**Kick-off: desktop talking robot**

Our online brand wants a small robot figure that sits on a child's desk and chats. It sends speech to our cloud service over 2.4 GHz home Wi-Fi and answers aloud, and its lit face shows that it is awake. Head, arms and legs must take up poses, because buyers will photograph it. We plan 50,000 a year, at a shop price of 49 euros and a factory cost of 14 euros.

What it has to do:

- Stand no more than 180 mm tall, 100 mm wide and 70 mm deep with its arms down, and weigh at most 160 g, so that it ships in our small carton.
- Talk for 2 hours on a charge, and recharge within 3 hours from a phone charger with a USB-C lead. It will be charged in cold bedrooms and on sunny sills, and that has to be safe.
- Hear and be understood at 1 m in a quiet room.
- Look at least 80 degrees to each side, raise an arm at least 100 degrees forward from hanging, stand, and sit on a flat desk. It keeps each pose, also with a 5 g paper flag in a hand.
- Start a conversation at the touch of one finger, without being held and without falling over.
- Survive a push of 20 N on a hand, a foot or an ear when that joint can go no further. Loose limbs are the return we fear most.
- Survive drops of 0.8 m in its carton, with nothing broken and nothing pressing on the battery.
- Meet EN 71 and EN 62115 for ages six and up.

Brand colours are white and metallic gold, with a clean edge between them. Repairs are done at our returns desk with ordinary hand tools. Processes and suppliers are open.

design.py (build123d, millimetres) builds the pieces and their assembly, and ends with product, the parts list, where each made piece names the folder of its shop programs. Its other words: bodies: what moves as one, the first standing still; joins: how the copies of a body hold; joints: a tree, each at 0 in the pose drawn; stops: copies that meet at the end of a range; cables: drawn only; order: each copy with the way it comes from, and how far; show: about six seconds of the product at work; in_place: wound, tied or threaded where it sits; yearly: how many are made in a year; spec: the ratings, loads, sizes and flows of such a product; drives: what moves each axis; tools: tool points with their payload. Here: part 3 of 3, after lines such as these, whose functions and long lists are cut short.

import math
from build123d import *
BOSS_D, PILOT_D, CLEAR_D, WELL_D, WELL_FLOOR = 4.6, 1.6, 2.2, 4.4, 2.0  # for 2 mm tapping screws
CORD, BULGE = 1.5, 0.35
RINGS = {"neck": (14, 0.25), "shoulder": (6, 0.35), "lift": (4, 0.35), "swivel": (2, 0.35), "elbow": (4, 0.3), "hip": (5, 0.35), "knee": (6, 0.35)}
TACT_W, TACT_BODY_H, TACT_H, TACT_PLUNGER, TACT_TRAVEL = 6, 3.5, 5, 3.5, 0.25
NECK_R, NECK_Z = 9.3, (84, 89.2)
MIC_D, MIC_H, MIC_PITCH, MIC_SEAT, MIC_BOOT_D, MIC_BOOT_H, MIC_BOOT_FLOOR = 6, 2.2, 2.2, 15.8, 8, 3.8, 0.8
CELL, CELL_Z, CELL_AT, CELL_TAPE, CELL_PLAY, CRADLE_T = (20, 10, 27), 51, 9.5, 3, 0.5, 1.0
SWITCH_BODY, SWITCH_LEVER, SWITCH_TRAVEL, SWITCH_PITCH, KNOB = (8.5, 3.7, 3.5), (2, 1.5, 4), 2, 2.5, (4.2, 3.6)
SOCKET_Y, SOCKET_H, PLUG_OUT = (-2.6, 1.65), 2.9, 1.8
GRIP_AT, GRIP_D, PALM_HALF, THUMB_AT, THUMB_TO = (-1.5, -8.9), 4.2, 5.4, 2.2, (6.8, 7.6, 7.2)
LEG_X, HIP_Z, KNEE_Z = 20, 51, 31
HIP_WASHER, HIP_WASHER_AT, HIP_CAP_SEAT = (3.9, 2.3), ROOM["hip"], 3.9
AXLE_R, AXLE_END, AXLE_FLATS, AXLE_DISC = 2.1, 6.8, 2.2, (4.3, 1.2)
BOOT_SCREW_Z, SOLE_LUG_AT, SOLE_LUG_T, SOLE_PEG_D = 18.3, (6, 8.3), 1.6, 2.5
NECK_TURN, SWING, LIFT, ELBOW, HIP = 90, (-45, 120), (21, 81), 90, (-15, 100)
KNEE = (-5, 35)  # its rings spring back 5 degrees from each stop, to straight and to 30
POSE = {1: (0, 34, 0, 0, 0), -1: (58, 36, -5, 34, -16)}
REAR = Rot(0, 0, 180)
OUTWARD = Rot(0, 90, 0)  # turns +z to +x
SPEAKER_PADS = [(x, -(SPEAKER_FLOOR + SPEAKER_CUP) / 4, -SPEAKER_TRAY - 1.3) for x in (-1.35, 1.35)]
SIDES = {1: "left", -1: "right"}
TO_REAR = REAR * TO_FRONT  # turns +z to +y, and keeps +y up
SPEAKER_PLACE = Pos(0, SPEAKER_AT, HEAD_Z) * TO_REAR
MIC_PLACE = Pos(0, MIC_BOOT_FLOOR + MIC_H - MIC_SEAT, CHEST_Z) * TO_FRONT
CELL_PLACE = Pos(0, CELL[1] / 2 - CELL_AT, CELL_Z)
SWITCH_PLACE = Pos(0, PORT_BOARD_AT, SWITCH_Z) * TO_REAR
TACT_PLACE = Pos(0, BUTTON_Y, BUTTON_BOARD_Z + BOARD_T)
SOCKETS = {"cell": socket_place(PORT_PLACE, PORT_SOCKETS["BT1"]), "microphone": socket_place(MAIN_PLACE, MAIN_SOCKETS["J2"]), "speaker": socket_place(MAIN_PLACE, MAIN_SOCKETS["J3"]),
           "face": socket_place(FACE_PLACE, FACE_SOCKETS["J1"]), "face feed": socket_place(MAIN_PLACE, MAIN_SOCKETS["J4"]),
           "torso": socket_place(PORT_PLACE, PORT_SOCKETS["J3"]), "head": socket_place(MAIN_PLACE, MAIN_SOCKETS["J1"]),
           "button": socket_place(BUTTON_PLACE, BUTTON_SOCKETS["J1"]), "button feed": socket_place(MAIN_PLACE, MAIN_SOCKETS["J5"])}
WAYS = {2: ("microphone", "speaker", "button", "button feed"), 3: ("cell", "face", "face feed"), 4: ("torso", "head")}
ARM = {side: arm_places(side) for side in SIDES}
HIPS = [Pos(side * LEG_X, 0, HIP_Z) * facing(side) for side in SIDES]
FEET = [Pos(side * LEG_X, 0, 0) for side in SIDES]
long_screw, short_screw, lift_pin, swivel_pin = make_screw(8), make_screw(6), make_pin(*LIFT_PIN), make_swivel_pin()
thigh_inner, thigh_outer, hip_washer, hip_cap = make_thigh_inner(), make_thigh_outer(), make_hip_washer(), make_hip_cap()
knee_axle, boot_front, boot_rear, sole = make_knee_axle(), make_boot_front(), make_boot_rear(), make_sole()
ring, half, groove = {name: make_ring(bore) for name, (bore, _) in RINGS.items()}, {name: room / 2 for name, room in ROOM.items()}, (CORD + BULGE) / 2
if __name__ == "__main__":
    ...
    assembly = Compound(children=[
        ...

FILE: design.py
        *[hip * OUTWARD * Pos(0, 0, HIP_WASHER_AT) * hip_washer for hip in HIPS],  # Hip washer
        *[hip * OUTWARD * Pos(0, 0, HIP_WASHER_AT + HIP_WASHER[1]) * long_screw for hip in HIPS],  # Hip screw
        *[hip * OUTWARD * Pos(0, 0, HIP_CAP_SEAT) * hip_cap for hip in HIPS],  # Hip cap
        *[foot * Pos(0, 0, KNEE_Z) * OUTWARD * Rot(0, 0, 90) * knee_axle for foot in FEET],  # Knee axle
        *[foot * Pos(side * (AXLE_DISC[1] / 2 + half["knee"]), 0, KNEE_Z) * OUTWARD * ring["knee"] for foot, out in zip(FEET, SIDES) for side in (-out, out)],  # Knee ring
        *[foot * boot_front for foot in FEET],  # Boot front
        *[foot * REAR * boot_rear for foot in FEET],  # Boot rear
        *[foot * Pos(0, WELL_FLOOR, BOOT_SCREW_Z) * TO_REAR * long_screw for foot in FEET],  # Boot screw
        *[foot * sole for foot in FEET],  # Sole
    ])


# ---------------------------------------------------------------- The product

def point(place, *local):
    return [round(v, 3) for v in (place * Pos(*local or (0, 0, 0))).position]


def way(place, *local):
    return [round(v, 5) for v in (place * Pos(*local)).position - place.position]


def copies(piece, count):
    return [f"{piece}-{k + 1}" for k in range(count)]


def hinge(name, on, moves, place, axis, ends, held_by, now=0, **more):
    """A friction joint; its range is counted from the pose."""
    limits = {"range": [end - now for end in ends]} if ends else {}
    return {"name": name, "type": "hinge", "on": on, "moves": moves, "at": point(place), "axis": way(place, *axis), "holds_by": held_by, **limits, **more}


def put(what, direction, travel):
    return {"put": what if isinstance(what, list) else [what], "from": list(direction), "travel": travel}


def group(name, first, *steps):
    return {"group": name, "steps": [{"put": first if isinstance(first, list) else [first]}, *steps]}


def arm_entries(side):
    """An arm's bodies, joins, joints, stops and order of assembly."""
    name, n, at = SIDES[side], 1 + (side < 0), ARM[side]
    swing, lift, twist, elbow, _ = POSE[side]
    stem, upper, front, rear, hand = (f"{name.title()} {piece}-1" for piece in ("shoulder stem", "upper arm", "forearm front", "forearm rear", "hand"))
    pin, socket_half, peg_half, screw = (f"{piece}-{n}" for piece in ("Lift pin", "Knuckle socket half", "Knuckle peg half", "Elbow screw"))
    swing_ring, twist_ring, elbow_ring, wrist_ring = (f"{joint} ring-{n}" for joint in ("Shoulder", "Twist", "Elbow", "Wrist"))
    lift_rings, (twist_pin, wrist_pin) = copies("Lift ring", 2 * n)[-2:], copies("Swivel pin", 2 * n)[-2:]
    fore, aft, down_arm, up_arm = way(at["forearm"], 0, -1, 0), way(at["forearm"], 0, 1, 0), way(at["twist"], *UP), way(at["hand"], *UP)
    shoulder, upper_arm, knuckle, forearm, fist = (f"{name} {link}" for link in ("shoulder", "upper arm", "knuckle", "forearm", "hand"))
    return {
        "bodies": {shoulder: [stem, swing_ring, *lift_rings], upper_arm: [upper, pin, twist_pin], knuckle: [socket_half, peg_half, twist_ring],
                   forearm: [front, rear, screw, elbow_ring, wrist_ring], fist: [hand, wrist_pin]},
        "joins": [[pin, upper, "press"], [twist_pin, upper, "press"], [wrist_pin, hand, "press"], [socket_half, peg_half, "glue"]],
        "joints": [hinge(f"{name} swing", "torso", shoulder, at["stem"], (-1, 0, 0), SWING, [swing_ring, "Torso front-1"], swing,
                         after={f"{name} lift": LIFT[1] - lift, f"{name} twist": 60 - twist, f"{name} elbow": -elbow}),  # so the forearm passes the helmet
                   hinge(f"{name} lift", shoulder, upper_arm, at["upper"], (0, -side, 0), LIFT, [lift_rings[0], upper], lift),
                   hinge(f"{name} twist", upper_arm, knuckle, at["knuckle"], (0, 0, side), None, [twist_ring, twist_pin], after={f"{name} elbow": -elbow}),
                   hinge(f"{name} elbow", knuckle, forearm, at["forearm"], (0, side, 0), (0, ELBOW), [elbow_ring, socket_half if side > 0 else peg_half], elbow, after={f"{name} twist": 90 - twist}),
                   hinge(f"{name} wrist", forearm, fist, at["hand"], (0, 0, side), None, [wrist_ring, wrist_pin])],
        "stops": [{"joint": f"{name} swing", "at": SWING[0] - swing, "between": [stem, "Torso rear-1"]}, {"joint": f"{name} swing", "at": SWING[1] - swing, "between": [stem, "Torso front-1"]},
                  *({"joint": f"{name} lift", "at": end - lift, "between": [upper, stem]} for end in LIFT),
                  *({"joint": f"{name} elbow", "at": end - elbow, "between": [socket_half, front if side > 0 else rear]} for end in (0, ELBOW))],
        # The shoulder ring stays whole: it is stretched over the stem's flange
        "order": [group(f"{name} stem", stem, {"put": [swing_ring], "in_place": "opened"}, put(lift_rings[0], way(at["stem"], *FORE), 4), put(lift_rings[1], way(at["stem"], *AFT), 4)),
                  group(f"{name} elbow", front, put(elbow_ring, aft, 9)),
                  group(f"{name} fist", hand, put(wrist_pin, up_arm, 6), put(wrist_ring, up_arm, 3)),
                  group(f"{name} arm", upper, put(twist_pin, down_arm, 6), put(twist_ring, down_arm, 3), put(f"@{name} stem", way(at["stem"], -side, 0, 0), 14), put(pin, way(at["upper"], *AFT), 16),
                        put(socket_half, way(at["knuckle"], 0, -side, 0), 10), put(peg_half, way(at["knuckle"], 0, side, 0), 10),
                        put(f"@{name} elbow", fore, 14), put(f"@{name} fist", aft, 16), put(rear, aft, 14), put(screw, aft, 12))]}


def leg_entries(side):
    name, n, out = SIDES[side], 1 + (side < 0), (side, 0, 0)
    thigh, boot = f"{name} thigh", f"{name} boot"
    shank, outer, hip_ring, washer, screw, cap, axle, front, rear, boot_screw, sole = (
        f"{piece}-{n}" for piece in ("Thigh inner", "Thigh outer", "Hip ring", "Hip washer", "Hip screw", "Hip cap", "Knee axle", "Boot front", "Boot rear", "Boot screw", "Sole"))
    inner_ring, outer_ring = copies("Knee ring", 2 * n)[-2:]
    return {
        "bodies": {thigh: [shank, outer, cap, hip_ring, inner_ring, outer_ring], boot: [front, rear, boot_screw, sole, axle]},
        "joins": [[outer, shank, "glue"], [cap, outer, "glue"]],
        "joints": [hinge(f"{name} hip", "torso", thigh, Pos(side * LEG_X, 0, HIP_Z), (-1, 0, 0), HIP, [hip_ring, washer], lifted=True, after={f"{name} swing": -POSE[side][0], f"{name} elbow": -POSE[side][3]}),
                   hinge(f"{name} knee", thigh, boot, Pos(side * LEG_X, 0, KNEE_Z), (1, 0, 0), KNEE, [outer_ring, axle], lifted=True)],
        "stops": [*({"joint": f"{name} hip", "at": end, "between": [shank, "Hip axle-1"]} for end in HIP),
                  {"joint": f"{name} knee", "at": KNEE[0], "between": [shank, rear]}, {"joint": f"{name} knee", "at": KNEE[1], "between": [shank, front]}],
        "order": [group(f"{name} leg", shank, put(inner_ring, out, 4), put(axle, out, 9), put(outer_ring, out, 8), put(outer, out, 9), put(front, FORE, 20), put(sole, AFT, 45), put(rear, AFT, 24),
                        put(boot_screw, AFT, 22))],
        "on the axle": [put(f"@{name} leg", out, 12), put(hip_ring, out, 9), put(washer, out, 8), put(screw, out, 14), put(cap, out, 6)]}


def plug_end(body, socket, x=0.0, leaving=True):
    """Where a lead leaves or enters the back of its plug."""
    return [body, point(SOCKETS[socket], x, SOCKET_Y[0] - PLUG_OUT, SOCKET_H / 2), way(SOCKETS[socket], 0, -1 if leaving else 1, 0)]


def made(folder, finish, material="ABS"):
    return {"folder": folder, "material": material, "finish": finish}


def bought(name, material, finish, grams, **more):
    return {"bought": name, "material": material, "finish": finish, "grams": grams, **more}


FORE, AFT, UP, DOWN = (0, -1, 0), (0, 1, 0), (0, 0, 1), (0, 0, -1)
ARMS, LEGS = ([entries(side) for side in SIDES] for entries in (arm_entries, leg_entries))
LIMBS = ARMS + LEGS
WHITE, GOLD, BLUE = "white plastic", "#cda45a metallic paint", "#3560ff plastic"
SPEAKER, CELL_NAME = "small loudspeaker 28 x 5, 8 ohm, 0.5 W", "lithium polymer pouch cell 102025, 3.7 V, 500 mAh, with protection board and 10 k thermistor, three leads"
SLIDE_SWITCH, TACT_SWITCH = "slide switch SPDT, 8.5 x 3.7, 2 mm travel, lever 4", "tactile switch 6 x 6 x 5, surface mount, 1.6 N"
MICROPHONE = "electret microphone capsule 6 x 2.2, solder pads, -42 dB"
NUMBERS = {2: "Two", 3: "Three", 4: "Four"}
SOCKET_OF = {name: f"{NUMBERS[ways]}-way socket-{k + 1}" for ways, names in WAYS.items() for k, name in enumerate(names)}
PLUG_OF = {name: copy.replace("socket", "plug") for name, copy in SOCKET_OF.items()}
BOARD_OF = {"cell": "Port board-1", "torso": "Port board-1", "face": "Face board-1", "button": "Button board-1",
            **dict.fromkeys(("microphone", "speaker", "face feed", "button feed", "head"), "Main board-1")}
SPEAKER_PARTS, LENSES = ["Speaker basket-1", "Speaker cone-1", "Speaker terminals-1"], ["Left eye lens-1", "Right eye lens-1", "Smile lens-1"]


def plug_in(*names):
    return [put(PLUG_OF[name], way(SOCKETS[name], 0, -1, 0), 3.1) for name in names]


product = {
    "name": "N9 talking companion robot",
    "yearly": 50000,
    "pieces": {
        **{name: made(name.lower().replace(" ", "_"), WHITE) for name in (
            "Torso front", "Torso rear", "Neck", "Helmet front", "Helmet rear", "Ear boss", "Speaker clamp", "Switch slider", "Talk button", "Left forearm front", "Left forearm rear",
            "Right forearm front", "Right forearm rear", "Boot front", "Boot rear")},
        **{name: made(name.lower().replace(" ", "_"), GOLD) for name in (
            "Bezel", "Ear cap", "Chest arc", "Left upper arm", "Right upper arm", "Knuckle socket half", "Knuckle peg half", "Left hand", "Right hand", "Thigh inner", "Thigh outer", "Hip cap", "Sole")},
        "Visor": made("visor", "#000000 clear", "PC"),
        "Light baffle": made("light_baffle", "black plastic"),
        **{name: made(name.lower().replace(" ", "_"), BLUE, "PC") for name in ("Left eye lens", "Right eye lens", "Smile lens")},
        "Antenna": made("antenna", GOLD, "TPU"),  # its gold is a metallic pigment in the TPU, and is drawn like the paint that it has to match
        **{name: made(name.lower().replace(" ", "_"), "#cda45a plastic", "acetal (POM)") for name in ("Left shoulder stem", "Right shoulder stem")},
        "Swivel pin": made("swivel_pin", "zinc steel", "cold-heading steel C10C"),
        "Hip axle": made("hip_axle", WHITE, "PA6-GF50"),
        "Hip washer": made("hip_washer", WHITE, "acetal (POM)"),
        "Knee axle": made("knee_axle", WHITE, "acetal (POM)"),
        "Microphone boot": made("microphone_boot", "black rubber", "silicone"),
        "Speaker gasket": made("speaker_gasket", "black foam", "foam"),
        "Cell pad": made("cell_pad", "black foam", "foam"),
        "Cell shield": made("cell_shield", "black plastic", "PC"),
        **{name: made(name.lower().replace(" ", "_"), "green", "FR4") for name in ("Main board", "Face board", "Port board", "Button board")},
        **{f"{name} screw": {"bought": "TAPPING 2x8"} for name in ("Torso", "Helmet", "Face", "Elbow", "Hip", "Boot")},
        **{f"{name} screw": {"bought": "TAPPING 2x6"} for name in ("Port board", "Face board", "Main board", "Speaker", "Ear")},
        **{f"{joint} ring": {"bought": f"ORING {RINGS.get(joint.lower(), RINGS['swivel'])[0]}x{CORD}"} for joint in ("Neck", "Shoulder", "Lift", "Twist", "Elbow", "Wrist", "Hip", "Knee")},
        "Lift pin": bought("knurled steel pin 2 x 12, nickel plated", "steel", "nickel", 0.3),  # its knurl bites into the ball, and is drawn as a plain press fit
        "Cell": bought(CELL_NAME, "cell in aluminium foil", "aluminium", 9.5),
        "Cell protection": bought(CELL_NAME, "polyimide tape over a board", "yellow", 0.7),
        "Microphone can": bought(MICROPHONE, "aluminium", "aluminium", 0.132),
        "Microphone cloth": bought(MICROPHONE, "polyester cloth", "black", 0.001),
        "Microphone board": bought(MICROPHONE, "glass epoxy board", "green", 0.066),
        "Microphone terminals": bought(MICROPHONE, "tinned copper", "tin", 0.004),
        "Speaker basket": bought(SPEAKER, "zinc steel", "zinc steel", 5.3),
        "Speaker cone": bought(SPEAKER, "polyester film", "black", 0.16, flexible=True),
        "Speaker terminals": bought(SPEAKER, "epoxy board with solder pads", "green", 0.03),
        "USB socket": bought("USB Type-C receptacle, vertical, 6 pin, through-hole, 5 V 3 A", "stainless steel", "stainless steel", 0.8),
        "Slide switch body": bought(SLIDE_SWITCH, "zinc steel", "zinc steel", 0.24),
        "Slide switch lever": bought(SLIDE_SWITCH, "pom", "black plastic", 0.04),
        "Tactile switch body": bought(TACT_SWITCH, "pa6", "black plastic", 0.25),
        "Tactile switch plunger": bought(TACT_SWITCH, "pom", "grey plastic", 0.03),
        **{f"{word}-way {kind}": bought(f"JST SH 1.0 mm {kind}, {ways} way, 1 A", "PA6", "#efe8d4 plastic", 0.03 * ways) for ways, word in NUMBERS.items() for kind in ("socket", "plug")},
    },
    "bodies": {
        "torso": ["Torso front-1"],
        "head": ["Helmet front-1", "Helmet rear-1", "Bezel-1", "Visor-1", "Light baffle-1", "Face board-1", "Main board-1", "Button board-1", "Tactile switch body-1", "Speaker gasket-1", "Speaker clamp-1", *SPEAKER_PARTS, *LENSES,
                 *copies("Helmet screw", 4), *copies("Face screw", 4), *(c for piece in ("Face board screw", "Main board screw", "Speaker screw", "Ear boss", "Ear cap", "Ear screw", "Antenna") for c in copies(piece, 2)),
                 *(of[name] for name, board in BOARD_OF.items() if board != "Port board-1" for of in (SOCKET_OF, PLUG_OF))],
        **{name: parts for limb in LIMBS for name, parts in limb["bodies"].items()},
        "slider": ["Slide switch lever-1", "Switch slider-1"],
        "button": ["Tactile switch plunger-1", "Talk button-1"],
    },
    "joins": [
        *([arc, "Torso front-1", "glue"] for arc in copies("Chest arc", 2)), *([lens, "Light baffle-1", "glue"] for lens in LENSES),
        ["Microphone boot-1", "Torso front-1", "press"], ["Microphone can-1", "Microphone boot-1", "press"], ["Hip axle-1", "Torso front-1", "press"],
        # Pad, shield and gasket stick by their own adhesive film, which is not drawn
        ["Cell pad-1", "Torso front-1", "glue"], ["Cell pad-1", "Cell-1", "glue"], ["Cell shield-1", "Cell-1", "glue"], ["Speaker gasket-1", "Helmet rear-1", "glue"],
        *([part, "Port board-1", "solder"] for part in ("USB socket-1", "Slide switch body-1")), ["Tactile switch body-1", "Button board-1", "solder"],
        *([SOCKET_OF[name], board, "solder"] for name, board in BOARD_OF.items()),
        *([PLUG_OF[name], SOCKET_OF[name], "press"] for name in SOCKETS),  # the plugs hold by their contacts' springs, and pull out by hand
        *(join for limb in LIMBS for join in limb["joins"]),
    ],
    "joints": [
        hinge("neck", "torso", "head", Pos(0, 0, NECK_Z[1]), UP, (-NECK_TURN, NECK_TURN), ["Neck ring-1", "Helmet front-1"]),
        *(joint for limb in LIMBS for joint in limb["joints"]),
        {"name": "power switch", "type": "slide", "on": "torso", "moves": "slider", "at": point(SWITCH_PLACE), "axis": [-1, 0, 0], "range": [0, SWITCH_TRAVEL]},
        {"name": "talk button", "type": "slide", "on": "head", "moves": "button", "at": point(TACT_PLACE), "axis": list(DOWN), "range": [0, TACT_TRAVEL]},
    ],
    "drives": [],
    "tools": [{"on": f"{name.title()} hand-1", "at": point(ARM[side]["hand"], side * GRIP_AT[0], 0, GRIP_AT[1]), "payload_kg": 0.005} for side, name in SIDES.items()],
    "stops": [
        *({"joint": "neck", "at": end, "between": ["Neck-1", "Helmet rear-1"]} for end in (-NECK_TURN, NECK_TURN)),
        *(stop for limb in LIMBS for stop in limb["stops"]),
        *({"joint": "power switch", "at": end, "between": ["Slide switch lever-1", "Slide switch body-1"]} for end in (0, SWITCH_TRAVEL)),
        {"joint": "talk button", "at": TACT_TRAVEL, "between": ["Tactile switch plunger-1", "Tactile switch body-1"]},
    ],
    # Rails. USB 5 V, 0.46 A in the mean: Type-C socket to the port board, where a TVS array clamps VBUS and both CC lines. The TP4056 charges the cell alone, at 0.25 A, while its thermistor reads 0 to 45 C; a Schottky diode feeds the robot.
    # Cell 3.7 V, 0.2 A in the mean and 0.85 A at its peak: three leads (cell, ground, thermistor), a resettable fuse, and a MOSFET that parts it from the load while USB is in.
    # System rail, 3.3 to 4.7 V: through the slide switch and up the neck lead (two wires each way) to the main board. 3.3 V, 0.35 A peak: AP2112K, for the ESP32-C3 module.
    # 2.8 V, 1 mA: MIC5504, for the microphone and its MCP6001 alone; two leads up the neck, and into the module's ADC. Speaker: MAX98357A on the system rail, 0.4 W at most, two leads.
    # Face: two MOSFETs, a three-wire lead, 47 mA on the cell. Talk button: two leads from its board to an input of the module.
    # The leads of cell (60 mm), speaker (90 mm) and button (75 mm) lie in loops, so that they can be plugged in with the shells 45 mm apart.
    "cables": [
        *({"d": 0.7, "finish": f"{colour} plastic", "through": [
            ["torso", point(CELL_PLACE, 4.2 + x, CELL[1] / 2 - 1.5, CELL[2] - 0.6), list(AFT)], ["torso", [4.2 + x, 1.7, 74.7], list(DOWN)], ["torso", [8.4 + x, 1.7, 64.6], list(DOWN)],
            ["torso", [4.2, 1.7, 60.4 - x], [-1, 0, 0]], ["torso", [-4.2, 1.7, 60.4 - x], [-1, 0, 0]], ["torso", [-8.4 - x, 1.7, 64.6], list(UP)], ["torso", [-4.2 - x, 1.7, 74.7], list(UP)],
            ["torso", [-4.2 - x, 1.7, 78], list(UP)], ["torso", [-4.2 - x, 4, 80.3], list(AFT)], ["torso", [-4.2 - x, 6.3, 78], list(DOWN)], plug_end("torso", "cell", x, False)]}
          for x, colour in ((-1, "red"), (0, "black"), (1, "white"))),
        *({"d": 0.7, "finish": f"{colour} plastic", "through": [plug_end("torso", "torso", x), ["torso", [1 - x, 1.8, 83], list(UP)], ["torso", [-x, 1.5, 90], list(UP)], ["head", [-x, 5.5, 105], list(UP)],
                                                                ["head", [-x, 2.3, 108.2], list(FORE)], ["head", [-x, -0.9, 103], list(DOWN)], ["head", [-x, -3.7, 99.8], list(FORE)], plug_end("head", "head", x, False)]}
          for x, colour in ((-1.5, "red"), (-0.5, "red"), (0.5, "black"), (1.5, "black"))),
        *({"d": 0.5, "finish": f"{colour} plastic", "through": [
            ["torso", point(MIC_PLACE, x * MIC_PITCH, 0, -0.2), list(AFT)], ["torso", [x * MIC_PITCH, -11.1, 66], list(UP)], ["torso", [x, -11.1, 76], list(UP)], ["torso", [x, -6.5, 80], list(AFT)],
            ["torso", [x, -2, 84.5], list(UP)], ["torso", [x, -1.5, 91], list(UP)], ["head", [5 + x, -1.5, 106], list(UP)], ["head", [13.7, -1.5, 114 - x], [1, 0, 0]],
            ["head", [22.4 - x, -0.9, 103], list(DOWN)], ["head", [22.4 - x, -3.7, 100], list(FORE)], plug_end("head", "microphone", x, False)]}
          for x, colour in ((-0.5, "blue"), (0.5, "black"))),
        *({"d": 0.7, "finish": f"{colour} plastic", "through": [
            plug_end("head", "speaker", x), ["head", [16 - x, -2, 99.2], list(AFT)], ["head", [16 - x, 4, 106], list(UP)], ["head", [14 - x, 10, 125], list(UP)], ["head", [2, 12, 135 - x], [-1, 0, 0]],
            ["head", [x - 9, 13, 123], list(DOWN)], ["head", point(SPEAKER_PLACE, *pad), list(AFT)]]}
          for x, pad, colour in zip((-0.5, 0.5), SPEAKER_PADS[::-1], ("red", "black"))),
        *({"d": 0.6, "finish": f"{colour} plastic", "through": [
            plug_end("head", "button feed", x), ["head", [8 - x, -2, 99.2], list(AFT)], ["head", [8 - x, 4, 106], list(UP)], ["head", [-2, 5, 117 - x], [-1, 0, 0.2]], ["head", [-15 - x, 4, 128], list(UP)],
            ["head", [-6, -3 + x, 140.5], [1, -0.2, 0.4]], plug_end("head", "button", x, False)]}
          for x, colour in ((-0.5, "white"), (0.5, "black"))),
        *({"d": 0.6, "finish": f"{colour} plastic", "through": [plug_end("head", "face", x), ["head", [-16, -15, 123 + x], [-1, 0.2, 0.4]], ["head", [-21, -9, 126 + x], list(AFT)],
                                                                ["head", [-18.5 + 0.6 * x, -3.5, 124.5 + 0.8 * x], [0.8, 0, -0.6]], plug_end("head", "face feed", x, False)]}
          for x, colour in ((-1, "red"), (0, "yellow"), (1, "green"))),
    ],
    "order": [
        {"put": ["Torso front-1"]},
        put(copies("Chest arc", 2), FORE, 6),
        group("microphone", "Microphone boot-1", put([f"Microphone {part}-1" for part in ("can", "cloth", "board", "terminals")], AFT, 5)), put("@microphone", AFT, 20),
        put("Cell pad-1", AFT, 14), put(["Cell-1", "Cell protection-1"], AFT, 14), put("Cell shield-1", AFT, 6),
        put("Neck-1", AFT, 14), {"put": ["Neck ring-1"], "in_place": "opened"},  # the ring stays whole: it is stretched over the flange
        *(step for limb in LIMBS for step in limb["order"]),
        group("legs", "Hip axle-1", *(step for leg in LEGS for step in leg["on the axle"])), put("@legs", AFT, 45),
        *({"put": [f"@{name} arm"], "path": [[0, 11, 0], [side * 30, 0, 0]]} for side, name in SIDES.items()),
        group("port board", "Port board-1", put("USB socket-1", AFT, 5), put(["Slide switch body-1", "Slide switch lever-1"], AFT, 6),
              put([SOCKET_OF["cell"], SOCKET_OF["torso"]], FORE, 5), put("Switch slider-1", AFT, 5)),
        group("back", "Torso rear-1", put("@port board", FORE, 20), put(copies("Port board screw", 2), FORE, 14), *plug_in("cell", "torso")),
        put("@back", AFT, 25), put(copies("Torso screw", 4), AFT, 22),
        group("face board", "Face board-1", put(SOCKET_OF["face"], AFT, 5), *plug_in("face")),
        group("main board", "Main board-1", put([SOCKET_OF[name] for name, board in BOARD_OF.items() if board == "Main board-1"], AFT, 5)),
        group("baffle", "Light baffle-1", put(LENSES, AFT, 22), put("@face board", AFT, 14), put(copies("Face board screw", 2), AFT, 18),
              put("@main board", AFT, 6), put(copies("Main board screw", 2), AFT, 10), *plug_in("face feed")),
        group("face", "Helmet front-1", put("Bezel-1", AFT, 30), put("Visor-1", AFT, 34), put("@baffle", AFT, 32), put(copies("Face screw", 4), AFT, 20)),
        put("@face", FORE, 20), *plug_in("head", "microphone"),
        *(group(f"{name} ear", f"Ear boss-{k + 1}", put(f"Ear cap-{k + 1}", (side, 0, 0), 6), put(f"Ear screw-{k + 1}", (-side, 0, 0), 14)) for k, (side, name) in enumerate(SIDES.items())),
        put("@left ear", AFT, 20), put("@right ear", AFT, 20), put(copies("Antenna", 2), AFT, 8),
        group("button", "Button board-1", put(["Tactile switch body-1", "Tactile switch plunger-1"], UP, 5), put(SOCKET_OF["button"], DOWN, 5), *plug_in("button"), put("Talk button-1", UP, 4)),
        group("helmet rear", "Helmet rear-1", put("Speaker gasket-1", FORE, 30), put(SPEAKER_PARTS, FORE, 30), put("Speaker clamp-1", FORE, 28), put(copies("Speaker screw", 2), FORE, 28),
              put("@button", FORE, 18)),
        *plug_in("speaker", "button feed"), put("@helmet rear", AFT, 25), put(copies("Helmet screw", 4), AFT, 26),
    ],
    "show": [
        {"move": {"talk button": TACT_TRAVEL}, "light": True, "seconds": 0.4},
        {"move": {"talk button": 0, "neck": 45, "left swing": 80, "left lift": 15, "left twist": 30, "left elbow": 45}, "seconds": 1.3},
        {"move": {"neck": -45, "left elbow": 5, "left wrist": 90, "right swing": -45, "right lift": 25, "right twist": 80, "right elbow": 45, "right wrist": -60}, "seconds": 1.3},
        {"move": {"neck": 0, "left swing": 10, "left twist": 85, "left elbow": 60, "left hip": 95, "left knee": 28}, "seconds": 1.2},
        {"move": {"left hip": 0, "left knee": 0, "right hip": 60, "right knee": 28}, "seconds": 1.1},
        {"move": {"right hip": 0, "right knee": 0}, "seconds": 0.6},
        {"move": {joint["name"]: 0 for limb in LIMBS for joint in limb["joints"]}, "seconds": 0.9},
    ],
    "spec": {"size": [None, None, 160], "grams": 147, "volts": 3.7, "run_hours": 2},
}
